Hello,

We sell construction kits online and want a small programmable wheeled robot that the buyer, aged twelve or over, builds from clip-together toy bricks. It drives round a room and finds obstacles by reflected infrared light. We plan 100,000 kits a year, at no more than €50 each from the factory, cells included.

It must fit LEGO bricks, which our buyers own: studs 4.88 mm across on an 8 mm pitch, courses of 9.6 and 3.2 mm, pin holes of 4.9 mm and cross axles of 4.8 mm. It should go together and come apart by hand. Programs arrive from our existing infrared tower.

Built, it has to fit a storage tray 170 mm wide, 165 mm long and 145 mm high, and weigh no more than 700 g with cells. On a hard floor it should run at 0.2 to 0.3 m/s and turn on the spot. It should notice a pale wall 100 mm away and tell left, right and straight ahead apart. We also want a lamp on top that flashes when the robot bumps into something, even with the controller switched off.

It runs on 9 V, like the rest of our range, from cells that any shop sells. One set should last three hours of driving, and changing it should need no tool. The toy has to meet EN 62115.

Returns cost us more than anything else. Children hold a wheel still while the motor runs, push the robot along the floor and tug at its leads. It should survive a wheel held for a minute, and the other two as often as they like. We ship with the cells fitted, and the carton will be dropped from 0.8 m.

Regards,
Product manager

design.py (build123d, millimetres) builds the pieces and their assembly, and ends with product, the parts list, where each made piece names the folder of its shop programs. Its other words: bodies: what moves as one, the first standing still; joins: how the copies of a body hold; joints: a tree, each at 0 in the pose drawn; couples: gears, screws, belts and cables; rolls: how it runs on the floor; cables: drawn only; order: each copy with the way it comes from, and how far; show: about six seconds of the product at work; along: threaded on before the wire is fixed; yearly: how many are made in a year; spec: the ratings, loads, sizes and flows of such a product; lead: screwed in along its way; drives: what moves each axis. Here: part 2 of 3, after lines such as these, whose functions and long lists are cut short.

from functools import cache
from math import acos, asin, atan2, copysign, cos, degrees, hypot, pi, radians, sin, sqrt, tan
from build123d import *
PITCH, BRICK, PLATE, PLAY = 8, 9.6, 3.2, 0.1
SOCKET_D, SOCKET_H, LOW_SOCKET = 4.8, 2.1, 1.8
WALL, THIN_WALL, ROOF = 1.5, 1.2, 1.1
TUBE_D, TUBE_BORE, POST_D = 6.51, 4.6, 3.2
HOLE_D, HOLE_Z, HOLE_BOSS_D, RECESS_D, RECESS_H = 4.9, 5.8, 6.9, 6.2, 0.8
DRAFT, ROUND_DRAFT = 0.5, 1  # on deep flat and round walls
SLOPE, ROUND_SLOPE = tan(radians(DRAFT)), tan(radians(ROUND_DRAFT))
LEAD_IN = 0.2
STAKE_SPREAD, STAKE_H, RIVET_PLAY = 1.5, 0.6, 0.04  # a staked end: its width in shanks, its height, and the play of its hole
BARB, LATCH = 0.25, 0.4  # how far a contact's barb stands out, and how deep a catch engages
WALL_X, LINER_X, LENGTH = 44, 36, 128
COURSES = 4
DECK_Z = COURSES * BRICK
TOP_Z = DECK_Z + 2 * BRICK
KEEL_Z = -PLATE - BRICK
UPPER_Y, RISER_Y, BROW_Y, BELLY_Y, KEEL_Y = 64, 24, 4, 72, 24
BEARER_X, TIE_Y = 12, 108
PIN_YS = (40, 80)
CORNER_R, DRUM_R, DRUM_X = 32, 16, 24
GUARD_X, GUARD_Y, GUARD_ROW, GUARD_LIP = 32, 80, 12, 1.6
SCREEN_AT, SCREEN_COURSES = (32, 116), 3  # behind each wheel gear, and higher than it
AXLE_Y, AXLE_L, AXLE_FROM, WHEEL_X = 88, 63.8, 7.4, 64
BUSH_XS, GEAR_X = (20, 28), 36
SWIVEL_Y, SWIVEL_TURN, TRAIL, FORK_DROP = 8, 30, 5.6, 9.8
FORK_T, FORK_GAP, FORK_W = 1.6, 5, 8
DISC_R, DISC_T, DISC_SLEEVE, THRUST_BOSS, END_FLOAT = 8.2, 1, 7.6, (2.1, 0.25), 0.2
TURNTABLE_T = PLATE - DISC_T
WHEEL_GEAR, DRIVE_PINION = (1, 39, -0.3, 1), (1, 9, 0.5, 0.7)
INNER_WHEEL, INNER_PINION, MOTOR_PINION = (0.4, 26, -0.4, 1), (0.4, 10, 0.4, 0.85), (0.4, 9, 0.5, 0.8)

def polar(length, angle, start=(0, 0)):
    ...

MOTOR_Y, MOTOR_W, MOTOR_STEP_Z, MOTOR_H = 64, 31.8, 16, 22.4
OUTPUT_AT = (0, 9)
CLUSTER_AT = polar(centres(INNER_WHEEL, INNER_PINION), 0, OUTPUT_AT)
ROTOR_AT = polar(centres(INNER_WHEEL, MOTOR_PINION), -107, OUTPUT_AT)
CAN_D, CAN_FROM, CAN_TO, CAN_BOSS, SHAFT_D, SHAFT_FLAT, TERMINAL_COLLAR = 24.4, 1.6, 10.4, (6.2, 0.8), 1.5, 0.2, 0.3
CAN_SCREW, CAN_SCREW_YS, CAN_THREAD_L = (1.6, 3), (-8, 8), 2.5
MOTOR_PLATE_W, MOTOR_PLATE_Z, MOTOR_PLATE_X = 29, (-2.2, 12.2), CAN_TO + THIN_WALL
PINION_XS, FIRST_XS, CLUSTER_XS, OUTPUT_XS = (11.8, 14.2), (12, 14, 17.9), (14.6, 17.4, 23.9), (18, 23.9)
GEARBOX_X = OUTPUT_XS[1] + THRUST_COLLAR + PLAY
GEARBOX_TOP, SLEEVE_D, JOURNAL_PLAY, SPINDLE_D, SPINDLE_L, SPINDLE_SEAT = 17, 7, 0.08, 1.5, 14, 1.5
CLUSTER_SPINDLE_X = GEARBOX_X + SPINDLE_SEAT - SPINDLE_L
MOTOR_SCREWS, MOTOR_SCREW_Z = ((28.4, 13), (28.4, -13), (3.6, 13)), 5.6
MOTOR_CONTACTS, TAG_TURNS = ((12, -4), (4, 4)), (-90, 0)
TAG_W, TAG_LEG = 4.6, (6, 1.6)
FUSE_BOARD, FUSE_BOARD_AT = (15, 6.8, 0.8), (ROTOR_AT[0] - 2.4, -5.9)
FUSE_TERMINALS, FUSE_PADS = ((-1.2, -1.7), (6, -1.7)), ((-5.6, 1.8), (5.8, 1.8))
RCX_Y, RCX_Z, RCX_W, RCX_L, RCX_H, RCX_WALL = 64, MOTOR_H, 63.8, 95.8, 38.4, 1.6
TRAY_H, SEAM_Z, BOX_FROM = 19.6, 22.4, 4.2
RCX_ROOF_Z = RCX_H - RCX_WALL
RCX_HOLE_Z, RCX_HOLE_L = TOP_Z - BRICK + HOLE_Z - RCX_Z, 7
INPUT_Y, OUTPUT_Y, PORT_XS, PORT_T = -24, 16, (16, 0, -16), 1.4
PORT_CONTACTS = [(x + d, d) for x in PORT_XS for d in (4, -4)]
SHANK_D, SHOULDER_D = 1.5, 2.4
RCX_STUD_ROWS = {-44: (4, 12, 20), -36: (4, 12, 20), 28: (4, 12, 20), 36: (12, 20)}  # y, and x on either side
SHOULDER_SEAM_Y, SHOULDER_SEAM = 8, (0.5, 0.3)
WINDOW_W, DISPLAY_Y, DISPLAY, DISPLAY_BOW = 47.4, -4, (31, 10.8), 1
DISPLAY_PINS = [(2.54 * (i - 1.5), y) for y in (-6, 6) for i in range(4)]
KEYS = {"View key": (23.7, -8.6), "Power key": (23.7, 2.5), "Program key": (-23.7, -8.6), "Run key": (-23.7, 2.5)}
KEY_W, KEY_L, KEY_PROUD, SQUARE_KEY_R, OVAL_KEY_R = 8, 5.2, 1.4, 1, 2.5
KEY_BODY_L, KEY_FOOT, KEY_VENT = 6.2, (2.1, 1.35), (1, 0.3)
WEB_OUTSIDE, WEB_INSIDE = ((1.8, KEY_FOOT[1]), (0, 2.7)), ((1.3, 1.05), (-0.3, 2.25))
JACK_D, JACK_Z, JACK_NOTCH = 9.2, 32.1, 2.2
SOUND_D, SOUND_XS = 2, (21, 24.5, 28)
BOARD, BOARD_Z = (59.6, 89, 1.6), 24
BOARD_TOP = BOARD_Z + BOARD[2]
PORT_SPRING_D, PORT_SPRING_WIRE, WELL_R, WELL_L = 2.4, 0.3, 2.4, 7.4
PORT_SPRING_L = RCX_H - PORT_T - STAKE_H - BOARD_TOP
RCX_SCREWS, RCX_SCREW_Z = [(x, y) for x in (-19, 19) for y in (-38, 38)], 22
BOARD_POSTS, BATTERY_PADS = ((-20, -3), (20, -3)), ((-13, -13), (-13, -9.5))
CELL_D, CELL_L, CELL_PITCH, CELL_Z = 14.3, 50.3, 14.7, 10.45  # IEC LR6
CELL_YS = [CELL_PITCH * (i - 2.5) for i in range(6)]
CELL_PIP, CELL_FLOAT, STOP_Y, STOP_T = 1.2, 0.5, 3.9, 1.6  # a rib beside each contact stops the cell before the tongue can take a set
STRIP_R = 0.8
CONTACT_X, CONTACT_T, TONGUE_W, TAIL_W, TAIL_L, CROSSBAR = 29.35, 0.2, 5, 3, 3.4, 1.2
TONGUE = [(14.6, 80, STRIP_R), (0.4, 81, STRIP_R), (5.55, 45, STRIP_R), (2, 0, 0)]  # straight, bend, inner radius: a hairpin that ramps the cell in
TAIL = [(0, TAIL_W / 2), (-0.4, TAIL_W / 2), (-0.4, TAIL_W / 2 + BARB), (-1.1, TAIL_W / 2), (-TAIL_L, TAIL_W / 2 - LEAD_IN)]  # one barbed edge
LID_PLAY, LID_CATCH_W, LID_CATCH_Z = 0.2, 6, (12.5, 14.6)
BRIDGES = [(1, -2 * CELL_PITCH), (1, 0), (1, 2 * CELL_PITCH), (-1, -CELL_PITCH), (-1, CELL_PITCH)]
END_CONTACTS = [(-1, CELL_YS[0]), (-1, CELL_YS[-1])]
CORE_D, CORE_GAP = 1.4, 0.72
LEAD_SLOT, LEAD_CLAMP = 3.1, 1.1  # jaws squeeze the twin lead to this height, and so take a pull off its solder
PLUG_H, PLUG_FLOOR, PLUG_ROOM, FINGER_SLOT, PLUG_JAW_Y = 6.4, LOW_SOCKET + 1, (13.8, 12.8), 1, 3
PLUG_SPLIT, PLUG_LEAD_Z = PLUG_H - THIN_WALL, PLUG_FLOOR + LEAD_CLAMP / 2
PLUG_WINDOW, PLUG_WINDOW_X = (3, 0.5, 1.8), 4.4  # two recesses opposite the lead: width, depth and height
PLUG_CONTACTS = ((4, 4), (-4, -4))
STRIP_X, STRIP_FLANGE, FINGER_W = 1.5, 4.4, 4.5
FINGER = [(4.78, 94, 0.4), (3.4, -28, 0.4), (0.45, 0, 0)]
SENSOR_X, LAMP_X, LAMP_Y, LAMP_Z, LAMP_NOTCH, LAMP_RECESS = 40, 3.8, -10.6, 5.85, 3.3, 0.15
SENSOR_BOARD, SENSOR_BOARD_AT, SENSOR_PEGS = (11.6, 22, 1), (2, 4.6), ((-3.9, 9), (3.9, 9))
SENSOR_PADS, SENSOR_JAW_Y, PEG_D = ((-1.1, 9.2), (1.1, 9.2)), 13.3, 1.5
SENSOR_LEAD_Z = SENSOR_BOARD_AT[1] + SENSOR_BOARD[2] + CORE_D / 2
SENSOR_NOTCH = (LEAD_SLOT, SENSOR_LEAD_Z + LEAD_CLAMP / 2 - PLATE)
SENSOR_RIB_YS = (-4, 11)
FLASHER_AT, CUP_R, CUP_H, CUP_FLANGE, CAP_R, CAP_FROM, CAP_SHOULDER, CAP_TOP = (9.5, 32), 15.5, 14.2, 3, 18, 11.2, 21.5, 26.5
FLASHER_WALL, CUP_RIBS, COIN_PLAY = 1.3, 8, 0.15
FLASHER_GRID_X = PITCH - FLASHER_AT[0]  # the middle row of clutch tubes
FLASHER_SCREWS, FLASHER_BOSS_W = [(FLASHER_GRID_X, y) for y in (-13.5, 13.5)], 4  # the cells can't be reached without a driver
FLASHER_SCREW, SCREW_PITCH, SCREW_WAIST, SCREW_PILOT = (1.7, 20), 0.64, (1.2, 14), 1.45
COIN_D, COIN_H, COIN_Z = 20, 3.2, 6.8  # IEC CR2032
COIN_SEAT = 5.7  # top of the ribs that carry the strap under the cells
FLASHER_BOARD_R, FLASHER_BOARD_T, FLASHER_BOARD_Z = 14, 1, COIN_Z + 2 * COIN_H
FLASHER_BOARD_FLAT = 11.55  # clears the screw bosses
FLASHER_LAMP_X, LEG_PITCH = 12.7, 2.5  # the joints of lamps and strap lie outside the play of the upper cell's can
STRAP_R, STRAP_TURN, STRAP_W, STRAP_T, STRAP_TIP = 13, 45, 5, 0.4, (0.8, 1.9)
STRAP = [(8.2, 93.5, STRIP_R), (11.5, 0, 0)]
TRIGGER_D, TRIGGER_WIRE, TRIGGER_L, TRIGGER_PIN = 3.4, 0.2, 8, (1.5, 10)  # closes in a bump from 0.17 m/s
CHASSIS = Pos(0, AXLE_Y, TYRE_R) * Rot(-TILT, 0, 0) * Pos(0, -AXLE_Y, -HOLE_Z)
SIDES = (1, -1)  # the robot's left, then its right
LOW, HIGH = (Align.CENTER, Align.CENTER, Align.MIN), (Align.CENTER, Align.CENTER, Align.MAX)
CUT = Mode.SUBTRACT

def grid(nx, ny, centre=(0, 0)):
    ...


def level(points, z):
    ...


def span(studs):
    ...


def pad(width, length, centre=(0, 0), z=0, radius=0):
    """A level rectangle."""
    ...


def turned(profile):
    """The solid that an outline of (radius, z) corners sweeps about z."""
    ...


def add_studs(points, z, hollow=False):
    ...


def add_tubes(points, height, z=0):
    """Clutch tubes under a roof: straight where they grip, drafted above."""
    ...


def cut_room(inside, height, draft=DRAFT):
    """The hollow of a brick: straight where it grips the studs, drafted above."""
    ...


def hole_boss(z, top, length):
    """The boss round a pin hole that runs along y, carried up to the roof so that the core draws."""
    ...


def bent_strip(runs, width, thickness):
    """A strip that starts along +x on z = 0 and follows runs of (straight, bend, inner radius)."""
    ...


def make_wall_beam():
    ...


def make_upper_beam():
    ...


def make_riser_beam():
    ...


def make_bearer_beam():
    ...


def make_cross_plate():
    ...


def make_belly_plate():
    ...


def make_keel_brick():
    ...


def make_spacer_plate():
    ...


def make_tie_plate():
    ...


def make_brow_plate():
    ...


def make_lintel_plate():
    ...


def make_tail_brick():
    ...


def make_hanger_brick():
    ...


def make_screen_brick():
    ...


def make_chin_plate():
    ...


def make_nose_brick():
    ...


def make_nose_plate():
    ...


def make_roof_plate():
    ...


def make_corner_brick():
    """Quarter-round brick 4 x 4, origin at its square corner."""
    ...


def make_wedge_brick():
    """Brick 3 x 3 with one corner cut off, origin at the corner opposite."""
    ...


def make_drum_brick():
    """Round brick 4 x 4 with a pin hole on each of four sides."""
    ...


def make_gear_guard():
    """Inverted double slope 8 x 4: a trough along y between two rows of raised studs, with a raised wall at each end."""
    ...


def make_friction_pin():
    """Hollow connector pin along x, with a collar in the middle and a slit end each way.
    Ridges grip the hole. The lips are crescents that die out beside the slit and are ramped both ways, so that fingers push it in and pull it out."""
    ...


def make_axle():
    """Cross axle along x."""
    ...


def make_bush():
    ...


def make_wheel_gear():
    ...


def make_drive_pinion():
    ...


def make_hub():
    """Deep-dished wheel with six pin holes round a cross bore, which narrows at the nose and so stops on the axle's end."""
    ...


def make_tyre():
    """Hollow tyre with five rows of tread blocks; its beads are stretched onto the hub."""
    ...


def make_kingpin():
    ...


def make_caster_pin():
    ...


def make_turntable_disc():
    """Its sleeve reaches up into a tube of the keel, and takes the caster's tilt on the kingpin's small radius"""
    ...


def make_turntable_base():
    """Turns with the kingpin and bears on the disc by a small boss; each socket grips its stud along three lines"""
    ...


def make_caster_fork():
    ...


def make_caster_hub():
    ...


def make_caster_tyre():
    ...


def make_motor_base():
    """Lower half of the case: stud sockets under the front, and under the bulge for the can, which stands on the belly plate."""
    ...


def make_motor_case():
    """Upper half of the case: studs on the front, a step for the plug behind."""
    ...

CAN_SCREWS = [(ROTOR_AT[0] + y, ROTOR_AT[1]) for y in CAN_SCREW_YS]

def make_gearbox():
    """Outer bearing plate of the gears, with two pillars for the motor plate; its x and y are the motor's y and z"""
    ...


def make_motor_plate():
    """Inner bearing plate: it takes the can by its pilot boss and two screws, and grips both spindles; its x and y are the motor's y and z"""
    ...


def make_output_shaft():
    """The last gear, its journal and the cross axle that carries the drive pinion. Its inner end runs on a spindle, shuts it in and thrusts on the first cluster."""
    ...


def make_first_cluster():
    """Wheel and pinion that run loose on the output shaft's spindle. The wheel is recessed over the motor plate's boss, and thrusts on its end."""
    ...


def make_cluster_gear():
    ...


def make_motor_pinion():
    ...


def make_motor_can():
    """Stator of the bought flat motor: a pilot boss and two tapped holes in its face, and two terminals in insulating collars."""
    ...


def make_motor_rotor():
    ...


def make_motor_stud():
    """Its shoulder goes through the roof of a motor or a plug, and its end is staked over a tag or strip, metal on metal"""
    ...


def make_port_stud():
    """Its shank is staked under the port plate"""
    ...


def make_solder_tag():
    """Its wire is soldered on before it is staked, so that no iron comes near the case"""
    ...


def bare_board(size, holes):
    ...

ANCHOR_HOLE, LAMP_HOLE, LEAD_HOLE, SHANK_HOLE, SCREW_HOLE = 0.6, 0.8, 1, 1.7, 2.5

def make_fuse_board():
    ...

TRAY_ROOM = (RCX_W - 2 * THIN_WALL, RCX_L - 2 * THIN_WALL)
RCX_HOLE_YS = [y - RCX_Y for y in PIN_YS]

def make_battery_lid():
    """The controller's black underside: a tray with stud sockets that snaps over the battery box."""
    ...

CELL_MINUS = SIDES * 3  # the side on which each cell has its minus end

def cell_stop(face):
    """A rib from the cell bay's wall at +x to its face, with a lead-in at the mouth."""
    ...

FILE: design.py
def make_battery_box():
    """Cells hang under its deck, and the board stands on it"""
    deck = TRAY_H + THIN_WALL
    minus_stop, plus_stop = cell_stop(CELL_L / 2 + CELL_FLOAT), cell_stop(CELL_L / 2 - CELL_PIP + CELL_FLOAT + PLAY)
    with BuildPart() as saddles:
        for side in SIDES:
            extrude(pad(1.2, TRAY_ROOM[1] - 1.4, (side * 13, 0), TRAY_H), CELL_Z + 3.5 - TRAY_H, taper=DRAFT)
        with Locations(Plane.YZ), Locations(*[(y, CELL_Z) for y in CELL_YS]):
            Cylinder(CELL_PITCH / 2 - 0.05, RCX_W, mode=CUT)
    with BuildPart() as catches:  # ramped both ways, so that the lid pulls off by hand
        (low, high), root, crest = LID_CATCH_Z, TRAY_ROOM[0] / 2 - 0.25, TRAY_ROOM[0] / 2 + LATCH - 0.05
        with BuildSketch(Plane.XZ):
            Polygon((root, low), (crest, high - 0.8), (crest, high - 0.5), (root, high + 0.1), align=None)
            mirror(about=Plane.YZ)
        extrude(amount=LID_CATCH_W / 2, both=True)
    with BuildPart() as piece:
        extrude(pad(RCX_W, RCX_L, z=TRAY_H), SEAM_Z - TRAY_H)
        extrude(pad(RCX_W - 3.8, RCX_L - 3.8, z=deck), SEAM_Z, mode=CUT)
        extrude(pad(TRAY_ROOM[0] - LID_PLAY, TRAY_ROOM[1] - LID_PLAY, z=TRAY_H), BOX_FROM - TRAY_H, taper=DRAFT)
        drop = TRAY_H - BOX_FROM
        extrude(pad(2 * (CONTACT_X + drop * SLOPE), TRAY_ROOM[1] - 2.4, z=BOX_FROM), drop, taper=DRAFT, mode=CUT)
        add(saddles.part)
        for minus, y in zip(CELL_MINUS, CELL_YS):  # each on the side away from its contact's crossbar
            with Locations(Location((0, y - STOP_Y), 90 - 90 * minus)):
                add(minus_stop)
            with Locations(Location((0, y + STOP_Y), 90 + 90 * minus)):
                add(plus_stop)
        with level(RCX_SCREWS, deck):
            Cone(3.42, 3.35, BOARD_Z - deck, align=LOW)
        with Locations(*[Plane((x, y, TRAY_H), z_dir=(0, 0, -1)) for x, y in RCX_SCREWS]):
            CounterBoreHole(SCREW_HOLE / 2, 2.3, RCX_SCREW_Z - TRAY_H, PITCH)
        with level(BOARD_POSTS, deck):
            Cone(1.26, 1.2, BOARD_Z - deck, align=LOW)
        for side in SIDES:
            for y in CELL_YS:  # a slot for each tail, with a rib that keeps it against the wall
                extrude(pad(0.9, TAIL_W + 0.04, (side * (CONTACT_X - 0.45), y), TRAY_H), THIN_WALL, mode=CUT)
                extrude(pad(1, 1, (side * (CONTACT_X - CONTACT_T - 0.52), y), TRAY_H), THIN_WALL)
        add(catches.part)
    return piece.part


WINDOW_H, WINDOW_T, WINDOW_TAB = RCX_ROOF_Z - SEAM_Z, RCX_WALL + 0.2, 1
WINDOW_PLANE = Plane((0, WINDOW_T - RCX_L / 2, SEAM_Z), x_dir=(1, 0, 0), z_dir=(0, -1, 0))


def window_outline(grow=0):
    half = WINDOW_W / 2 + grow
    with BuildSketch() as sketch:
        Polygon((-half, 0), (half, 0), (half - 0.25, WINDOW_H), (0.25 - half, WINDOW_H), align=None)
    return sketch.sketch


def display_window():
    """Its rear edge is bowed."""
    x, front, rear = DISPLAY[0] / 2, DISPLAY_Y - DISPLAY[1] / 2, DISPLAY_Y + DISPLAY[1] / 2
    with BuildSketch(Plane.XY.offset(RCX_H)) as sketch:
        with BuildLine():
            Polyline((-x, rear - DISPLAY_BOW), (-x, front), (x, front), (x, rear - DISPLAY_BOW))
            ThreePointArc((x, rear - DISPLAY_BOW), (0, rear), (-x, rear - DISPLAY_BOW))
        make_face()
        fillet(sketch.vertices(), 1)
    return sketch.sketch


def jack_notch():
    """The opening of the power socket in the rear wall, which runs up through the top edge."""
    with BuildPart() as notch:
        with BuildSketch(Plane.XZ.offset(JACK_NOTCH - RCX_L / 2)):
            with BuildLine():
                Polyline((-JACK_D / 2, JACK_Z), (-JACK_D / 2 - 0.1, RCX_H + 1), (JACK_D / 2 + 0.1, RCX_H + 1), (JACK_D / 2, JACK_Z))
                ThreePointArc((JACK_D / 2, JACK_Z), (0, JACK_Z - JACK_D / 2), (-JACK_D / 2, JACK_Z))
            make_face()
        extrude(amount=2 * JACK_NOTCH, dir=(0, 1, 0))
    return notch.part


def make_controller_top():
    height = RCX_H - SEAM_Z
    boss = hole_boss(RCX_HOLE_Z, RCX_ROOF_Z + 0.2, RCX_HOLE_L - 1)
    with BuildPart() as piece:
        extrude(pad(RCX_W, RCX_L, z=SEAM_Z), height, taper=DRAFT)
        chamfer(piece.edges().group_by(Axis.Z)[-1], 1)
        extrude(pad(RCX_W - 2 * RCX_WALL, RCX_L - 2 * RCX_WALL, z=SEAM_Z), height - RCX_WALL, taper=DRAFT, mode=CUT)
        for y in (INPUT_Y, OUTPUT_Y):
            extrude(pad(6 * PITCH + 2.4, 2 * PITCH + 2.4, (0, y), RCX_ROOF_Z), -1)
            extrude(pad(6 * PITCH, 2 * PITCH, (0, y), RCX_H), -PORT_T, mode=CUT)
            extrude(pad(6 * PITCH - 3, 2 * PITCH - 3, (0, y), RCX_H), -4, mode=CUT)
        for side in SIDES:
            for y in RCX_HOLE_YS:
                with Locations(Location((side * (RCX_W / 2 - RCX_HOLE_L / 2 - 0.5), y, 0), (0, 0, 90))):
                    add(boss)
                with Locations(Plane((side * RCX_W / 2, y, RCX_HOLE_Z), z_dir=(side, 0, 0))):
                    CounterBoreHole(HOLE_D / 2, RECESS_D / 2, RECESS_H, RCX_HOLE_L)
                extrude(pad(3.2, 4.4, (side * 28, y), RCX_H), -2.8, mode=CUT)
            extrude(pad(PITCH, SHOULDER_SEAM[0], (side * (3.5 * PITCH + 0.6), SHOULDER_SEAM_Y), RCX_H), -SHOULDER_SEAM[1], mode=CUT)
        extrude(display_window(), RCX_WALL, dir=(0, 0, -1), mode=CUT)
        for x, y in KEYS.values():
            extrude(pad(KEY_W + 0.4, KEY_L + 0.4, (x, y), RCX_H, (OVAL_KEY_R if y > 0 else SQUARE_KEY_R) + 0.2), -RCX_WALL, mode=CUT)
        extrude(WINDOW_PLANE * window_outline(), 3, mode=CUT)
        for side in SIDES:  # ribs that keep the window's tabs against the front wall
            extrude(pad(6.6, 1.3, (side * 27.4, WINDOW_T + WINDOW_TAB + 0.65 - RCX_L / 2), RCX_ROOF_Z), BOARD_TOP + 0.5 - RCX_ROOF_Z, taper=DRAFT)
        add(jack_notch(), mode=CUT)
        with Locations(*[Plane((x, RCX_L / 2, JACK_Z), z_dir=(0, 1, 0)) for x in SOUND_XS]):
            Hole(SOUND_D / 2, 2)
        with level(RCX_SCREWS, BOARD_TOP):
            Cone(2.2, 2.4, RCX_ROOF_Z - BOARD_TOP, align=LOW)
            Cone(0.87, 0.76, RCX_ROOF_Z - BOARD_TOP, align=LOW, mode=CUT)
        add_studs([(side * x, y) for y, xs in RCX_STUD_ROWS.items() for x in xs for side in SIDES], RCX_H)
    return piece.part


def make_infrared_window():
    """Dark filter pane; z points out of the controller."""
    with BuildPart() as piece:
        extrude(window_outline(-0.05), WINDOW_T)
        for side in SIDES:
            extrude(pad(4, WINDOW_H - 2, (side * WINDOW_W / 2, WINDOW_H / 2)), -WINDOW_TAB)
    return piece.part


def make_port_plate():
    """A well under each metal stud guides the spring that joins it to the board"""
    bore, lean = PORT_SPRING_D / 2 + 0.15, WELL_L * SLOPE
    well = turned([(bore, 0), (WELL_R, 0), (WELL_R - lean, -WELL_L), (bore + lean, -WELL_L)])
    with BuildPart() as piece:
        extrude(pad(6 * PITCH - PLAY, 2 * PITCH - PLAY), -PORT_T)
        add_studs([p for p in grid(6, 2) if p not in PORT_CONTACTS], 0)
        with level(PORT_CONTACTS, 0):
            Hole((SHANK_D + RIVET_PLAY) / 2, PORT_T)
        with level(PORT_CONTACTS, -PORT_T):
            add(well)
    return piece.part


def coil(diameter, wire, length):
    with BuildPart() as piece:
        Cylinder(diameter / 2, length, align=LOW)
        Cylinder(diameter / 2 - wire, length, align=LOW, mode=CUT)
    return piece.part


def make_port_spring():
    return coil(PORT_SPRING_D, PORT_SPRING_WIRE, PORT_SPRING_L)


def key_ring(radius, grow, z):
    """The section of a key's body, grown all round."""
    return pad(KEY_W + 2 * grow, KEY_BODY_L + 2 * grow, z=z, radius=radius + grow)


def key_vent():
    with BuildPart() as vent:
        extrude(pad(KEY_VENT[0], 2 * KEY_FOOT[0], (0, KEY_BODY_L / 2 + KEY_FOOT[0])), KEY_VENT[1])
    return vent.part


def rubber_key(radius):
    """A solid body hangs over the switch in a thin web, which stands on the board, folds under a finger and springs back"""
    shoulder, neck = RCX_ROOF_Z - BOARD_TOP, WEB_OUTSIDE[1][1]
    with BuildPart() as piece:
        extrude(key_ring(radius, KEY_FOOT[0], 0), KEY_FOOT[1])
        loft([key_ring(radius, *edge).face() for edge in WEB_OUTSIDE], ruled=True)
        extrude(key_ring(radius, 0, neck), shoulder - neck)
        extrude(pad(KEY_W, KEY_L, z=shoulder, radius=radius), RCX_WALL + KEY_PROUD)
        fillet(piece.edges().group_by(Axis.Z)[-1], 0.6)
        extrude(key_ring(radius, *WEB_INSIDE[0]), -KEY_FOOT[1], mode=CUT)
        loft([key_ring(radius, *edge).face() for edge in WEB_INSIDE], ruled=True, mode=CUT)
        add(key_vent(), mode=CUT)
    return piece.part


def make_key():
    return rubber_key(OVAL_KEY_R)


def make_square_key():
    return rubber_key(SQUARE_KEY_R)


def make_display():
    """Bought glass display on two rows of pins."""
    glass, top = 2.4, RCX_ROOF_Z - BOARD_TOP
    with BuildPart() as piece:
        extrude(pad(DISPLAY[0] + 2, DISPLAY[1] + 2.6, z=top), -glass)
        with level(DISPLAY_PINS, top - glass):
            Cylinder(0.42, top - glass + BOARD[2] + 0.8, align=HIGH)
    return piece.part


PORT_HOLES = [(x, y + row) for row in (INPUT_Y, OUTPUT_Y) for x, y in PORT_CONTACTS]
DISPLAY_HOLES = [(x, y + DISPLAY_Y) for x, y in DISPLAY_PINS]


def make_main_board():
    return bare_board(BOARD, [(RCX_SCREWS, SCREW_HOLE), (PORT_HOLES, ANCHOR_HOLE), (DISPLAY_HOLES, LEAD_HOLE), (BATTERY_PADS, LEAD_HOLE)])


def cell_contact(tongues):
    """Spring contact for AA cells: a crossbar, and for each cell a tongue and a barbed tail for the deck's slot"""
    tongue = bent_strip(TONGUE, TONGUE_W, CONTACT_T)
    with BuildPart() as piece:
        with BuildSketch():
            Rectangle(CROSSBAR, max(tongues) - min(tongues) + TONGUE_W, align=(Align.MIN, Align.CENTER))
            with Locations(*[(0, y) for y in tongues]):
                Polygon(*TAIL, *[(x, -y) for x, y in TAIL[::-1]], align=None)
        extrude(amount=CONTACT_T)
        with Locations(*[(0, y) for y in tongues]):
            add(tongue)
    return piece.part


BRIDGE_TONGUES = (-CELL_PITCH / 2, CELL_PITCH / 2)


def make_bridge_contact():
    return cell_contact(BRIDGE_TONGUES)


def make_end_contact():
    return cell_contact((0,))


def make_cell():
    radius, shoulder = CELL_D / 2, CELL_L - CELL_PIP
    with BuildPart() as piece:
        add(turned([(0, 0), (radius - 0.4, 0), (radius, 0.5), (radius, shoulder - 0.5), (radius - 0.4, shoulder), (2.55, shoulder), (2.55, CELL_L), (0, CELL_L)]))
    return piece.part


def tapping_screw(diameter, length):
    head, height = 0.95 * diameter, 0.83 * diameter
    with BuildPart() as piece:
        add(turned([(0, -length), (0.09 * diameter, -length), (diameter / 2, 0.8 * diameter - length), (diameter / 2, 0), (head, 0), (head, 0.58 * height), (0.67 * head, height), (0, height)]))
        with Locations((0, 0, height)), PolarLocations(0, 2, angular_range=180):
            Box(diameter, 0.22 * diameter, 0.55 * height, align=HIGH, mode=CUT)
    return piece.part


def captive_screw():
    """A thread-forming screw with a waist, which stays in the piece through which its thread has once been driven."""
    (diameter, length), (waist_d, waist_l) = FLASHER_SCREW, SCREW_WAIST
    with BuildPart() as piece:
        add(tapping_screw(diameter, length))
        Cylinder(diameter, waist_l, align=HIGH, mode=CUT)
        Cylinder(waist_d / 2, waist_l, align=HIGH)
    return piece.part


def machine_screw(diameter, length):
    """ISO 7045 pan head."""
    radius, height = diameter / 2, 0.81 * diameter
    with BuildPart() as piece:
        add(turned([(0, -length), (radius - LEAD_IN, -length), (radius, LEAD_IN - length), (radius, 0), (diameter, 0), (diameter, 0.45 * height), (0.63 * diameter, height), (0, height)]))
        with Locations((0, 0, height)), PolarLocations(0, 2, angular_range=180):
            Box(diameter, 0.22 * diameter, 0.55 * height, align=HIGH, mode=CUT)
    return piece.part


def dowel(diameter, length):
    with BuildPart() as piece:
        Cylinder(diameter / 2, length, align=LOW)
        chamfer(piece.edges().filter_by(GeomType.CIRCLE), diameter / 10)
    return piece.part


# ======== Plugs and light sensors: the lead leaves toward +y
def make_plug():
    """Body of a 2 x 2 plug: stud sockets below a floor, and above it a room for the lead and the two contact strips"""
    (width, length), socket = PLUG_ROOM, span(2) - 2 * WALL
    with BuildPart() as piece:
        extrude(pad(span(2), span(2)), PLUG_SPLIT, taper=DRAFT)
        extrude(pad(width, socket), LOW_SOCKET, mode=CUT)
        add_tubes([(0, 0)], LOW_SOCKET)
        extrude(pad(width, length, z=PLUG_FLOOR), PLUG_SPLIT, mode=CUT)
        extrude(pad(LEAD_SLOT, 4, (0, span(2) / 2), PLUG_FLOOR), PLUG_SPLIT, mode=CUT)
        for side in SIDES:
            extrude(pad(FINGER_SLOT, length, (side * (width - FINGER_SLOT) / 2, 0)), PLUG_FLOOR, mode=CUT)
            extrude(pad(PLUG_WINDOW[0], 2 * PLUG_WINDOW[1], (side * PLUG_WINDOW_X, -span(2) / 2), PLUG_SPLIT), -PLUG_WINDOW[2], taper=DRAFT, mode=CUT)
            for end in SIDES:  # ribs that guide the lead and carry the strips
                extrude(pad(1, 4, (side * (LEAD_SLOT + 1) / 2, end * (length - 4) / 2), PLUG_FLOOR), PLUG_SPLIT - CONTACT_T - PLUG_FLOOR)
    return piece.part


def make_plug_cap():
    """Welded on the plug; its jaw clamps the lead, and a tongue locates it between the ribs. z = 0 is its underside."""
    width, jaw, edge = span(2) - 2 * PLUG_SPLIT * SLOPE, LEAD_SLOT - 2 * PLAY, PLUG_ROOM[1] / 2 - PLAY
    with BuildPart() as piece:
        extrude(pad(width, width), THIN_WALL, taper=DRAFT)
        extrude(pad(jaw, width / 2 - PLUG_JAW_Y, (0, (width / 2 + PLUG_JAW_Y) / 2)), PLUG_FLOOR + LEAD_CLAMP - PLUG_SPLIT)
        extrude(pad(jaw, THIN_WALL, (0, THIN_WALL / 2 - edge)), -1)
        add_studs([p for p in grid(2, 2) if p not in PLUG_CONTACTS], THIN_WALL)
        with level(PLUG_CONTACTS, THIN_WALL):
            Hole((SHOULDER_D + RIVET_PLAY) / 2, THIN_WALL)
    return piece.part


STRIP_HOLE = (PITCH / 2 - STRIP_X, -PITCH / 2)


def make_plug_strip():
    """Lies staked under the plug's cap, here upside down, with a sprung finger of its own for each of the two studs on its side"""
    finger = bent_strip(FINGER, FINGER_W, CONTACT_T)
    with BuildPart() as piece:
        extrude(pad(STRIP_FLANGE, PITCH, (STRIP_FLANGE / 2, 0)), CONTACT_T)
        with Locations(*grid(1, 2)):
            add(finger)
        with level([STRIP_HOLE], CONTACT_T):
            Hole((SHANK_D + RIVET_PLAY) / 2, CONTACT_T)
    return piece.part


SENSOR_ROOM = (span(2) - 2 * THIN_WALL, span(4) - 2 * THIN_WALL)


def make_sensor_base():
    with BuildPart() as piece:
        extrude(pad(span(2), span(4)), PLATE, taper=DRAFT)
        cut_room(pad(span(2) - 2 * WALL, span(4) - 2 * WALL), SOCKET_H)
        add_tubes(grid(1, 3), SOCKET_H)
        extrude(pad(SENSOR_ROOM[0] - PLAY, SENSOR_ROOM[1] - PLAY, z=PLATE), 1)
        extrude(pad(SENSOR_ROOM[0] - 2, SENSOR_ROOM[1] - 2, z=PLATE), 1, mode=CUT)
        board_y, board_z = SENSOR_BOARD_AT
        extrude(pad(SENSOR_ROOM[0] - 1, 1.6, (0, board_y - SENSOR_PEGS[0][1]), PLATE), board_z - PLATE)
        for x, y in SENSOR_PEGS:
            extrude(pad(3.8, 1.6, (1.1 * x, y + board_y), PLATE), board_z - PLATE)
        end = span(4) / 2 - PLAY  # the anvil on which the shell clamps the lead
        extrude(pad(LEAD_SLOT - 2 * PLAY, end - SENSOR_JAW_Y, (0, (end + SENSOR_JAW_Y) / 2), PLATE), SENSOR_LEAD_Z - LEAD_CLAMP / 2 - PLATE)
        with level([(x, y + board_y) for x, y in SENSOR_PEGS], board_z):
            Cylinder((PEG_D - PLAY) / 2, SENSOR_BOARD[2] + 0.4, align=LOW)
    return piece.part


def lamp_notch():
    """The two arches in the sensor's face in which the lenses stand, and the shallow recess that joins them."""
    centre, radius = LAMP_Z - PLATE, LAMP_NOTCH / 2
    with BuildPart() as notch:
        with BuildSketch(Plane.XZ.offset(span(4) / 2)):
            with Locations((-LAMP_X, 0), (LAMP_X, 0)):
                SlotCenterToCenter(2 * centre, 2 * radius, rotation=90)
        extrude(amount=THIN_WALL + 0.3, both=True)
        extrude(pad(2 * LAMP_X, 2 * LAMP_RECESS, (0, -span(4) / 2)), centre + LAMP_RECESS, taper=DRAFT)
    return notch.part


def make_sensor_shell():
    notch = lamp_notch()
    with BuildPart() as piece:
        extrude(pad(span(2), span(4)), BRICK, taper=DRAFT)
        extrude(pad(*SENSOR_ROOM), BRICK - THIN_WALL, taper=DRAFT, mode=CUT)
        add(notch, mode=CUT)
        extrude(pad(LEAD_SLOT, 2, (0, SENSOR_JAW_Y + 1), SENSOR_NOTCH[1]), BRICK - THIN_WALL - SENSOR_NOTCH[1], taper=-DRAFT)  # the lead's jaw
        extrude(pad(SENSOR_NOTCH[0], 4, (0, span(4) / 2)), SENSOR_NOTCH[1], taper=1, mode=CUT)
        for place in [(side * (SENSOR_BOARD[0] / 2 + 0.3), y) for side in SIDES for y in SENSOR_RIB_YS]:  # ribs that keep the board on its pegs
            extrude(pad(1.7, 1.1, place, BRICK - THIN_WALL), SENSOR_BOARD_AT[1] + SENSOR_BOARD[2] + THIN_WALL - PLATE - BRICK, taper=DRAFT)
        add_studs(grid(2, 4), BRICK, hollow=True)
    return piece.part


def make_sensor_board():
    return bare_board(SENSOR_BOARD, [(SENSOR_PEGS, PEG_D), (SENSOR_PADS, LEAD_HOLE)])


def make_lamp():
    """A 3 mm leaded lamp or phototransistor."""
    with BuildPart() as piece:
        Cylinder(1.5, 5.16, align=LOW)
        fillet(piece.edges().sort_by(Axis.Z)[-1], 1.4)
        Cylinder(1.9, 1, align=LOW)
        with GridLocations(LEG_PITCH, 0, 2, 1):
            Box(0.5, 0.5, 4, align=HIGH)
    return piece.part


# ======== Bump flasher: z = 0 is the underside of the cup
CAP_BORE = CAP_R - FLASHER_WALL


def make_flasher_cup():
    """Holds the cells between its ribs, and grips the roof plate's studs with tubes under its floor."""
    wall, lean, flange, room = FLASHER_WALL, CUP_H * ROUND_SLOPE, CUP_H - CUP_FLANGE, COIN_D / 2 + COIN_PLAY
    foot = CUP_R - lean - 0.6
    with BuildPart() as bosses:  # each runs into the rib beside it
        for x, y in FLASHER_SCREWS:
            extrude(pad(FLASHER_BOSS_W + 1.6, 2 * (abs(y) - FLASHER_BOARD_FLAT - PLAY), (x - 0.8, y), wall), CUP_H - wall, taper=DRAFT)
        Cylinder(CUP_R - wall / 2, CUP_H, align=LOW, mode=Mode.INTERSECT)
    with BuildPart() as piece:
        add(turned([(0, 0), (foot, 0), (CUP_R - lean, 0.6), (CUP_R, flange), (CAP_BORE - PLAY, flange), (CAP_BORE - PLAY, CUP_H - 0.3),
                    (CAP_BORE - 0.3, CUP_H), (CUP_R - wall, CUP_H), (CUP_R - wall - lean, wall), (0, wall)]), rotation=(0, 0, 180 / CUP_RIBS))
        for k in range(CUP_RIBS):
            extrude(pad(4.7, 1.3, (room + 2.35, 0), wall).rotate(Axis.Z, (k + 0.5) * 360 / CUP_RIBS), FLASHER_BOARD_Z - wall, taper=DRAFT)
        for turn in (STRAP_TURN, STRAP_TURN + 90):  # crossed ribs under the strap and the cells
            extrude(pad(2 * STRAP_R + 3, 1.3, z=wall).rotate(Axis.Z, turn), COIN_SEAT - wall, taper=DRAFT)
        extrude(pad(2, 1.3, (STRAP_R + 1, 0), wall).rotate(Axis.Z, STRAP_TURN), COIN_Z + COIN_H, taper=DRAFT)  # backs the strap's leg
        add(bosses.part)
        with level(FLASHER_SCREWS, 0):  # the hole in the floor is narrower than the screw's thread, and keeps the screw
            Cylinder(SCREW_PILOT / 2, wall, align=LOW, mode=CUT)
        with level(FLASHER_SCREWS, wall):
            Cone(FLASHER_SCREW[0] / 2 + 0.03, FLASHER_SCREW[0] / 2 + 0.15, CUP_H - wall, align=LOW, mode=CUT)
        add_tubes([p for p in grid(3, 3, (FLASHER_GRID_X, 0)) if hypot(*p) + TUBE_D / 2 < foot], LOW_SOCKET, -LOW_SOCKET)
    return piece.part


def dome(inset, side):
    """The cap's outside, or its inside, above a side wall of (radius, z) corners."""
    blend = (15.4 - inset / 2, CAP_TOP - 1.9 - 0.9 * inset)
    with BuildPart() as body:
        with BuildSketch(Plane.XZ):
            with BuildLine():
                Polyline((0, CAP_TOP - inset), (0, CAP_FROM), *side)
                crown = TangentArc((0, CAP_TOP - inset), blend, tangent=(1, 0))
                TangentArc(blend, side[-1], tangent=crown % 1)
            make_face()
        revolve(axis=Axis.Z)
    return body.part


def make_flasher_cap():
    lean, pilot = 0.15, SCREW_PILOT / 2
    with BuildPart() as room:
        add(dome(FLASHER_WALL, [(CAP_BORE, CAP_FROM), (CAP_BORE, CUP_H), (CAP_BORE - lean, CAP_SHOULDER - 0.4)]))
        for turn in (end + side * 180 / CUP_RIBS for end in (0, 180) for side in SIDES):  # ribs that seat on the cup and hold the board down
            extrude(pad(4.2, 1.1, (CAP_BORE - 1.7, 0), CUP_H).rotate(Axis.Z, turn), CAP_TOP - CUP_H, taper=-DRAFT, mode=CUT)
        for x, y in FLASHER_SCREWS:  # screw bosses, joined to the wall
            extrude(pad(FLASHER_BOSS_W, 2 * FLASHER_BOSS_W, (x, y + copysign(FLASHER_BOSS_W / 2, y)), CUP_H, 1.8), CAP_TOP - CUP_H, taper=-DRAFT, mode=CUT)
    with BuildPart() as piece:
        add(dome(0, [(CAP_R, CAP_FROM), (CAP_R - lean, CAP_SHOULDER)]))
        add(room.part, mode=CUT)
        with level(FLASHER_SCREWS, CUP_H):
            Cone(pilot, pilot - 0.08, 8.8, align=LOW, mode=CUT)
            Cone(pilot + LEAD_IN, pilot - LEAD_IN, 1, align=LOW, mode=CUT)
    return piece.part


FLASHER_LEGS = [(side * FLASHER_LAMP_X, y) for side in SIDES for y in (-LEG_PITCH / 2, LEG_PITCH / 2)]
STRAP_HOLE, STRAP_HOLE_D = polar(STRAP_R - STRAP_T / 2, STRAP_TURN), 1


def make_flasher_board():
    with BuildPart() as piece:
        with BuildSketch():
            Circle(FLASHER_BOARD_R)
            Rectangle(3 * FLASHER_BOARD_R, 2 * FLASHER_BOARD_FLAT, mode=Mode.INTERSECT)
            with Locations(*FLASHER_LEGS):
                Circle(LAMP_HOLE / 2, mode=CUT)
            with Locations(STRAP_HOLE):
                Circle(STRAP_HOLE_D / 2, mode=CUT)
            Circle(SHANK_HOLE / 2, mode=CUT)
        extrude(amount=FLASHER_BOARD_T)
    return piece.part


def make_cell_strap():
    """Runs from the board down past the coin cells and presses up under them"""
    with BuildPart() as piece:
        add(bent_strip(STRAP, STRAP_W, STRAP_T))
        with Locations((0, STRAP_TIP[0] / 2 + STRAP_W / 2), (0, -STRAP_TIP[0] / 2 - STRAP_W / 2)):
            Box(2 * STRAP_TIP[1], STRAP_W, 1, mode=CUT)
    return piece.part


def make_coin_cell():
    with BuildPart() as piece:
        Cylinder(COIN_D / 2, COIN_H, align=LOW)
        chamfer(piece.edges().filter_by(GeomType.CIRCLE), 0.4)
    return piece.part


def make_trigger_spring():
    return coil(TRIGGER_D, TRIGGER_WIRE, TRIGGER_L)


# ======== Where the pieces stand
def at(x, y, z, turn=0):
    return CHASSIS * Location((x, y, z), (0, 0, turn))


def pair(x, y, z, turn=0):
    return [at(side * x, y, z, turn) for side in SIDES]


def facing(origin, x_dir, z_dir):
    return Plane(origin, x_dir=x_dir, z_dir=z_dir).location


def meshing(gear, centre, turn, other, other_centre):
    """The turn of a wheel whose teeth lie in the gaps of a given one."""
    line = degrees(atan2(other_centre[1] - centre[1], other_centre[0] - centre[0]))
    return line + 180 + 180 / other[1] - (turn - line) * gear[1] / other[1]


class Drive:
    """The shafts of one side, each turned so that its teeth mesh."""

    def __init__(self, side):
        self.motor = at(0, MOTOR_Y, 0, 90 - 90 * side)
        axle_at = (side * (AXLE_Y - MOTOR_Y), HOLE_Z)
        output = meshing(WHEEL_GEAR, axle_at, 0, DRIVE_PINION, OUTPUT_AT)
        cluster = meshing(INNER_WHEEL, OUTPUT_AT, output, INNER_PINION, CLUSTER_AT)
        first = meshing(INNER_WHEEL, CLUSTER_AT, cluster, INNER_PINION, OUTPUT_AT)
        rotor = meshing(INNER_WHEEL, OUTPUT_AT, first, MOTOR_PINION, ROTOR_AT)
        self.shafts = {"wheel": (axle_at, 0), "output": (OUTPUT_AT, output), "cluster": (CLUSTER_AT, cluster), "first cluster": (OUTPUT_AT, first), "rotor": (ROTOR_AT, rotor)}

    def across(self, x, centre=(0, 0), turn=0):
        return self.motor * Plane.YZ.location * Location((*centre, x), (0, 0, turn))

    def on(self, shaft, x):
        return self.across(x, *self.shafts[shaft])


DRIVES = [Drive(side) for side in SIDES]
RCX = at(0, RCX_Y, RCX_Z)
PORT_Z = RCX_Z + RCX_H
SWIVEL = at(0, SWIVEL_Y, KEEL_Z - PLATE, SWIVEL_TURN)
CASTER = SWIVEL * facing((0, -TRAIL, -FORK_DROP), (0, 1, 0), (1, 0, 0))
SENSORS = [*pair(SENSOR_X, RISER_Y, TOP_Z), at(0, 0, PLATE)]  # left, right, centre
PLUGS = [*[at(x, RCX_Y + INPUT_Y, PORT_Z, turn) for x, turn in zip(PORT_XS, (0, 0, 90))],  # inputs 1, 2, 3
         *pair(PORT_XS[0], RCX_Y + OUTPUT_Y, PORT_Z),  # outputs A and C
         *pair(PITCH, MOTOR_Y, MOTOR_STEP_Z)]  # on the motors
ROOF_AT = (0, RCX_Y + INPUT_Y - PITCH, PORT_Z + PLUG_H)
FLASHER = at(*FLASHER_AT, ROOF_AT[2] + PLATE + LOW_SOCKET)
FLASHER_TOP = FLASHER_BOARD_Z + FLASHER_BOARD_T
STRAP_TOP = COIN_SEAT + STRIP_R + STRAP_T + STRAP[0][0]
TAG_Z = MOTOR_STEP_Z - THIN_WALL - CONTACT_T
UPSIDE_DOWN = Rot(180, 0, 0)
NOSE_Z = [PLATE + course * BRICK for course in range(4)]


def contact_place(side, y):
    return RCX * facing((side * CONTACT_X, y, TRAY_H), (0, 0, -1), (-side, 0, 0))


def lamp_place(sensor, x):
    return sensor * facing((x, LAMP_Y, LAMP_Z), (1, 0, 0), (0, -1, 0))


if __name__ == "__main__":
    wall_beam, upper_beam, riser_beam, bearer_beam = make_wall_beam(), make_upper_beam(), make_riser_beam(), make_bearer_beam()
    cross_plate, keel_brick, spacer_plate, hanger_brick, screen_brick = make_cross_plate(), make_keel_brick(), make_spacer_plate(), make_hanger_brick(), make_screen_brick()
    guard, corner_brick, drum_brick, wedge_brick, pin = make_gear_guard(), make_corner_brick(), make_drum_brick(), make_wedge_brick(), make_friction_pin()
    axle, bush, wheel_gear, drive_pinion, hub, tyre = make_axle(), make_bush(), make_wheel_gear(), make_drive_pinion(), make_hub(), make_tyre()
    motor_base, motor_case, gearbox, can, rotor = make_motor_base(), make_motor_case(), make_gearbox(), make_motor_can(), make_motor_rotor()
    motor_pinion, first_cluster, cluster_gear, output_shaft = make_motor_pinion(), make_first_cluster(), make_cluster_gear(), make_output_shaft()
    motor_plate, fuse_board, solder_tag, spindle = make_motor_plate(), make_fuse_board(), make_solder_tag(), dowel(SPINDLE_D, SPINDLE_L)

    can_screw, motor_screw, case_screw, flasher_screw = machine_screw(*CAN_SCREW), tapping_screw(1.7, 8), tapping_screw(2.2, 9.5), captive_screw()
    motor_stud, port_stud, port_spring, port_plate = make_motor_stud(), make_port_stud(), make_port_spring(), make_port_plate()
    key, square_key, cell, bridge_contact, end_contact = make_key(), make_square_key(), make_cell(), make_bridge_contact(), make_end_contact()
    plug, plug_cap, plug_strip = make_plug(), make_plug_cap(), make_plug_strip()
    sensor_base, sensor_shell, sensor_board, lamp, coin_cell = make_sensor_base(), make_sensor_shell(), make_sensor_board(), make_lamp(), make_coin_cell()

    assembly = Compound(children=[
        at(0, BELLY_Y, KEEL_Z - PLATE, 90) * make_belly_plate(),  # Belly plate-1
        *[at(0, y, KEEL_Z, 90) * keel_brick for y in (KEEL_Y, LENGTH - KEEL_Y)],  # Keel brick
        *[at(0, y, -PLATE) * cross_plate for y in (PITCH, LENGTH - PITCH)],  # Cross plate
        *[at(0, 0, PLATE + BRICK + k * PLATE, 90) * spacer_plate for k in (1, 2)],  # Spacer plate
        at(0, AXLE_Y, -PLATE) * spacer_plate,  # Spacer plate-3
        *[place * bearer_beam for place in pair(BEARER_X, LENGTH - KEEL_Y, 0, 90)],  # Bearer beam
        at(0, TIE_Y, BRICK) * make_tie_plate(),  # Tie plate-1
        *[place * wall_beam for k in range(COURSES) for place in pair(WALL_X, LENGTH / 2, k * BRICK, 90)],  # Wall beam
        *[place * upper_beam for x, k in ((WALL_X, 0), (LINER_X, 0), (LINER_X, 1)) for place in pair(x, UPPER_Y, DECK_Z + k * BRICK, 90)],  # Upper beam
        *[place * riser_beam for place in pair(WALL_X, RISER_Y, DECK_Z + BRICK, 90)],  # Riser beam
        *[place * pin for x, k in ((LINER_X + PITCH / 2, 0), (LINER_X - PITCH / 2, 1)) for y in PIN_YS for place in pair(x, y, DECK_Z + k * BRICK + HOLE_Z)],  # Friction pin
        at(0, LENGTH - BROW_Y, DECK_Z) * make_tail_brick(),  # Tail brick-1
        *[place * guard for place in pair(GUARD_X, GUARD_Y, -2 * BRICK)],  # Gear guard
        *[place * hanger_brick for x in (GUARD_X + GUARD_ROW, GUARD_X - GUARD_ROW) for place in pair(x, GUARD_Y, -BRICK, 90)],  # Hanger brick
        *[place * screen_brick for k in range(SCREEN_COURSES) for place in pair(*SCREEN_AT, k * BRICK)],  # Screen brick

        at(0, PITCH, 0) * make_chin_plate(),  # Chin plate-1
        *[at(side * PITCH, 2 * PITCH, NOSE_Z[0], 225 + 45 * side) * corner_brick for side in SIDES],  # Corner brick
        *[place * drum_brick for place in pair(DRUM_X, 0, NOSE_Z[1])],  # Drum brick
        *[at(side * PITCH, PITCH, NOSE_Z[2], 225 + 45 * side) * wedge_brick for side in SIDES],  # Wedge brick
        at(0, 0, NOSE_Z[2], 90) * make_nose_brick(),  # Nose brick-1
        at(0, 0, NOSE_Z[3]) * make_nose_plate(),  # Nose plate-1
        at(0, BROW_Y, DECK_Z - PLATE) * make_lintel_plate(),  # Lintel plate-1
        at(0, BROW_Y, DECK_Z) * make_brow_plate(),  # Brow plate-1

        *[d.on("wheel", AXLE_FROM + AXLE_L / 2) * Rot(0, 90, 0) * axle for d in DRIVES],  # Axle
        *[d.on("wheel", BUSH_XS[0]) * bush for d in DRIVES],  # Black bush
        *[d.on("wheel", BUSH_XS[1]) * bush for d in DRIVES],  # Grey bush
        *[d.on("wheel", GEAR_X) * UPSIDE_DOWN * wheel_gear for d in DRIVES],  # Wheel gear
        *[d.on("wheel", WHEEL_X) * hub for d in DRIVES],  # Hub
        *[d.on("wheel", WHEEL_X) * tyre for d in DRIVES],  # Tyre
        *[d.on("output", GEAR_X) * drive_pinion for d in DRIVES],  # Drive pinion

        *[d.motor * motor_base for d in DRIVES],  # Motor base
        *[d.motor * motor_case for d in DRIVES],  # Motor case
        *[d.across(CAN_FROM, ROTOR_AT) * can for d in DRIVES],  # Motor can
        *[d.on("rotor", CAN_FROM) * rotor for d in DRIVES],  # Motor rotor
        *[d.on("rotor", PINION_XS[0]) * motor_pinion for d in DRIVES],  # Motor pinion
        *[d.across(CAN_TO) * motor_plate for d in DRIVES],  # Motor plate
        *[d.across(MOTOR_PLATE_X, place) * can_screw for d in DRIVES for place in CAN_SCREWS],  # Can screw
        *[d.on("first cluster", FIRST_XS[0]) * first_cluster for d in DRIVES],  # First cluster
        *[d.on("cluster", CLUSTER_XS[0]) * cluster_gear for d in DRIVES],  # Cluster gear
        *[d.across(x, place) * spindle for x, place in ((CLUSTER_SPINDLE_X, CLUSTER_AT), (CAN_TO, OUTPUT_AT)) for d in DRIVES],  # Spindle
        *[d.on("output", OUTPUT_XS[0]) * output_shaft for d in DRIVES],  # Output shaft
        *[d.across(GEARBOX_X) * gearbox for d in DRIVES],  # Gearbox
        *[d.across(CAN_TO + TERMINAL_COLLAR, FUSE_BOARD_AT) * fuse_board for d in DRIVES],  # Fuse board
        *[d.motor * Pos(x, y, MOTOR_STEP_Z) * motor_stud for d in DRIVES for x, y in MOTOR_CONTACTS],  # Motor stud
        *[d.motor * Location((*place, TAG_Z), (0, 0, turn)) * solder_tag for d in DRIVES for place, turn in zip(MOTOR_CONTACTS, TAG_TURNS)],  # Solder tag
        *[d.motor * Pos(x, y, MOTOR_SCREW_Z) * UPSIDE_DOWN * motor_screw for d in DRIVES for x, y in MOTOR_SCREWS],  # Motor screw

        at(0, SWIVEL_Y, KEEL_Z - DISC_T) * make_turntable_disc(),  # Turntable disc-1
        SWIVEL * make_turntable_base(),  # Turntable base-1
        SWIVEL * Pos(0, 0, TURNTABLE_T) * UPSIDE_DOWN * make_kingpin(),  # Kingpin-1
        SWIVEL * make_caster_fork(),  # Caster fork-1
        CASTER * Pos(0, 0, FORK_GAP / 2) * make_caster_pin(),  # Caster pin-1
        CASTER * make_caster_hub(),  # Caster hub-1
        CASTER * make_caster_tyre(),  # Caster tyre-1

        RCX * make_battery_lid(),  # Battery lid-1
        RCX * make_battery_box(),  # Battery box-1
        RCX * make_controller_top(),  # Controller top-1
        RCX * WINDOW_PLANE.location * make_infrared_window(),  # Infrared window-1
        RCX * Pos(0, INPUT_Y, RCX_H) * port_plate,  # Input plate-1
        RCX * Pos(0, OUTPUT_Y, RCX_H) * port_plate,  # Output plate-1
        *[RCX * Pos(x, y, RCX_H) * port_stud for x, y in PORT_HOLES],  # Port stud
        *[RCX * Pos(x, y, BOARD_TOP) * port_spring for x, y in PORT_HOLES],  # Port spring
        RCX * Pos(0, 0, BOARD_Z) * make_main_board(),  # Main board-1
        RCX * Pos(0, DISPLAY_Y, BOARD_TOP) * make_display(),  # Display-1
        RCX * Pos(*KEYS["View key"], BOARD_TOP) * square_key,  # View key-1
        RCX * Pos(*KEYS["Power key"], BOARD_TOP) * key,  # Power key-1
        RCX * Pos(*KEYS["Program key"], BOARD_TOP) * square_key,  # Program key-1
        RCX * Pos(*KEYS["Run key"], BOARD_TOP) * key,  # Run key-1
        *[RCX * Pos(x, y, RCX_SCREW_Z) * UPSIDE_DOWN * case_screw for x, y in RCX_SCREWS],  # Case screw
        *[contact_place(side, y) * bridge_contact for side, y in BRIDGES],  # Bridge contact
        *[contact_place(side, y) * end_contact for side, y in END_CONTACTS],  # End contact
        *[RCX * facing((side * CELL_L / 2, y, CELL_Z), (0, 1, 0), (-side, 0, 0)) * cell for side, y in zip(CELL_MINUS, CELL_YS)],  # Cell

        *[place * sensor_base for place in SENSORS],  # Sensor base
        *[place * Pos(0, 0, PLATE) * sensor_shell for place in SENSORS],  # Sensor shell
        *[place * Pos(0, *SENSOR_BOARD_AT) * sensor_board for place in SENSORS],  # Sensor board
        *[lamp_place(place, -LAMP_X) * lamp for place in SENSORS],  # Sensor lamp
        *[lamp_place(place, LAMP_X) * lamp for place in SENSORS],  # Phototransistor
        *[place * plug for place in PLUGS],  # Plug
        *[place * Pos(0, 0, PLUG_SPLIT) * plug_cap for place in PLUGS],  # Plug cap
        *[place * facing((side * STRIP_X, 0, PLUG_SPLIT), (side, 0, 0), (0, 0, -1)) * plug_strip for place in PLUGS for side in SIDES],  # Plug strip
        *[place * Pos(x, y, PLUG_H) * motor_stud for place in PLUGS for x, y in PLUG_CONTACTS],  # Plug stud
        at(*ROOF_AT) * make_roof_plate(),  # Roof plate-1

        FLASHER * make_flasher_cup(),  # Flasher cup-1
        FLASHER * make_flasher_cap(),  # Flasher cap-1
        *[FLASHER * Pos(x, y, 0) * UPSIDE_DOWN * flasher_screw for x, y in FLASHER_SCREWS],  # Flasher screw
        FLASHER * Rot(0, 0, STRAP_TURN) * facing((STRAP_R, 0, STRAP_TOP), (0, 0, -1), (-1, 0, 0)) * make_cell_strap(),  # Cell strap-1
        *[FLASHER * Pos(0, 0, COIN_Z + k * COIN_H) * coin_cell for k in range(2)],  # Coin cell
        FLASHER * Pos(0, 0, FLASHER_BOARD_Z) * make_flasher_board(),  # Flasher board-1
        *[FLASHER * Location((side * FLASHER_LAMP_X, 0, FLASHER_TOP), (0, 0, 90)) * lamp for side in SIDES],  # Flasher lamp
        FLASHER * Pos(0, 0, FLASHER_BOARD_Z) * dowel(*TRIGGER_PIN),  # Trigger pin-1
        FLASHER * Pos(0, 0, FLASHER_TOP) * make_trigger_spring(),  # Trigger spring-1
    ])


# ======== The product
DOWN, OUT, IN = (0, 0, -1), (1, 0, 0), (-1, 0, 0)


def spot(frame, *point):
    return [round(v, 3) for v in (frame * Pos(*point)).position]


def way(frame, *direction):
    return [round(v, 6) for v in ((frame * Pos(*direction)).position - frame.position).normalized()]


def copies(name, *numbers):
    return [f"{name}-{n}" for n in numbers]


def wire(diameter, finish, frame, *points):
    return {"d": diameter, "finish": finish, "through": [["chassis", spot(frame, *p), way(frame, *d)] for p, d in points]}


def plug_end(frame, side):
    """One core from its contact strip out under the cap's jaw."""
    points = [((side * (STRIP_X + 0.8), -1.6, PLUG_SPLIT - CONTACT_T - CORE_D / 2), (-side * 0.6, 1, -0.3)),
              *[((side * CORE_GAP, y, PLUG_LEAD_Z), (0, 1, 0)) for y in (PLUG_JAW_Y, 8.5)]]
    return [(Vector(spot(frame, *p)), Vector(way(frame, *d))) for p, d in points]


def sensor_end(frame, side):
    """One core from its hole in the board out through the clamp in the back of the sensor."""
    points = [(side * SENSOR_PADS[1][0], SENSOR_PADS[1][1] + SENSOR_BOARD_AT[0]), *[(side * CORE_GAP, span(4) / 2 + y) for y in (-WALL, 1)]]
    return [(Vector(spot(frame, *p, SENSOR_LEAD_Z)), Vector(way(frame, 0, 1, 0))) for p in points]


def twin_lead(plug, route, end, frame):
    """Two cores side by side, from a plug along a route over the chassis to another plug or a sensor."""
    across, heading, middle = Vector(way(plug, 1, 0, 0)), Vector(way(plug, 0, 1, 0)), []
    for point, direction in route:
        new = Vector(way(CHASSIS, *direction))
        if heading.cross(new).length > 1e-6:
            across = across.rotate(Axis((0, 0, 0), heading.cross(new)), heading.get_angle(new))
        heading = new
        middle.append((Vector(spot(CHASSIS, *point)), heading, across))
    flip = 1 if across.dot(Vector(way(frame, 1, 0, 0))) > 0 else -1
    cores = [[*plug_end(plug, side), *[(p + a * side * CORE_GAP, d) for p, d, a in middle], *[(p, -d) for p, d in end(frame, side * flip)[::-1]]] for side in SIDES]
    return [{"d": CORE_D, "finish": "black rubber", "through": [["chassis", list(p), list(d)] for p, d in core]} for core in cores]


def motor_lead(side, tail_x):
    return [((side * (PORT_XS[0] + tail_x) / 2, 104, 66), (side * (tail_x - PORT_XS[0]) / 25, 1, -0.1)), ((side * tail_x, 122, 58.5), (0, 1, -0.8)), ((side * tail_x, 131, 40), (0, 0, -1)),
            ((side * 15, 114, 18.8), (-side * 0.25, -1, 0)), ((side * PITCH, 84, MOTOR_STEP_Z + PLUG_LEAD_Z), (0, -1, 0))]


LEFT_SENSOR_LEAD = [((18.5, 57, 70.5), (0.3, 0.6, 1)), ((24, 64, 84), (0.45, 0.6, 1)), ((34, 81, 92.5), (0.4, 1, 0)), ((43, 102, 79), (0.05, 0, -1)), ((42, 86, 64.5), (-0.05, -1, -0.15))]
RIGHT_SENSOR_LEAD = [((0, 66, 66.5), (0, 1, 0.15)), ((0, 84, 69), (0, 1, 0.1)), ((-22, 109, 70), (-1, 0, 0)), ((-43, 80, 66), (0, -1, -0.1))]
CENTRE_SENSOR_LEAD = [((-33, 43, 67.5), (-1, 0.4, 0.4)), ((-43, 45, 69), (-1, 0.1, -0.15)), ((-60, 44, 34), (0, -0.1, -1)), ((-46, 37, -3.5), (1, -0.2, -0.1)),
                      ((-24, 34, 2), (1, -0.1, 0.45)), ((-8, 30, 8.5), (1, -0.55, 0.2))]


def motor_wires(drive):
    """From the tags under the roof down past the gears to the fuse board, which lies open below the upper case until the base goes on."""
    face, (y0, z0) = CAN_TO + TERMINAL_COLLAR + FUSE_BOARD[2] + 0.3, FUSE_BOARD_AT
    tips = [(*polar(TAG_LEG[0] - 1.4, turn, place), TAG_Z - 0.3) for place, turn in zip(MOTOR_CONTACTS, TAG_TURNS)]
    live, back = [(face, u + y0, v + z0) for u, v in FUSE_PADS]
    return [wire(0.6, "red rubber", drive.motor, (tips[0], (0, -1, 0)), ((12.8, -11.2, 11.5), (0.2, 0, -1)), ((13.8, -10.2, 4), (0, 0, -1)), ((13.7, live[1], 0.5), DOWN), (live, (-0.3, 0, -1))),
            wire(0.6, "black rubber", drive.motor, (tips[1], (1, 0, 0)), ((12.4, 7.4, 14), (0, 1, -0.15)), ((12.4, 10.6, 10), DOWN), ((12.4, 10.6, 2), DOWN), ((12.2, 5.5, back[2]), (0, -1, 0)), (back, (0, -1, 0)))]


def battery_wire(finish, y, hole):
    """With a service loop on the deck, so that the box lies beside the board while both ends are soldered."""
    z, toward = TRAY_H + THIN_WALL + 0.5, copysign(1, hole[1] - y)
    out, back = y + toward * 8, y + toward * 16
    loop = [((-24.5, y + toward * 4, z), (0.3, toward, 0)), ((-19, out, z), OUT), ((8, out, z), OUT), ((12, (out + back) / 2, z), (0, toward, 0)), ((8, back, z), IN), ((-8, back, z), IN)]
    return wire(0.8, finish, RCX, ((CONTACT_T - CONTACT_X, y, z + 0.7), OUT), *loop,
                ((hole[0], hole[1] - toward * 4, z), (0, toward, 0)), ((hole[0], hole[1] - toward * 2.7, z), (0, toward, 0)), ((*hole, BOARD_Z), (0, 0, 1)))


RED, GREY, DARK, BLUE = "#d8302a plastic", "#bdb9ab plastic", "#7b7568 plastic", "#2f6fc8 plastic"
YELLOW, BLACK, WHITE = "#f2cf3c plastic", "#1c1c1c plastic", "#f0ece0 plastic"


def made(name, material, finish, folder=None, **more):
    return {name: {"folder": folder or name.lower().replace(" ", "_"), "material": material, "finish": finish, **more}}


def each(material, finish, *names, **more):
    return {key: value for name in names for key, value in made(name, material, finish, **more).items()}


def pressed(*pairs):
    """Press joins between each copy on the left and each on the right of a pair."""
    listed = lambda names: [names] if isinstance(names, str) else names
    return [[a, b, "press"] for left, right in pairs for a in listed(left) for b in listed(right)]


def put(names, frame=None, direction=(0, 0, 1), travel=12):
    step = {"put": [names] if isinstance(names, str) else names}
    return {**step, "from": way(frame, *direction), "travel": travel} if frame else step


def group(name, *steps):
    return {"group": name, "steps": list(steps)}


FLAT_MOTOR = "flat DC motor 24.4 x 8.8 with two M1.6 holes, 9 V 0.8 W, 7000 rpm"
SIDE_NAMES = ("left", "right")
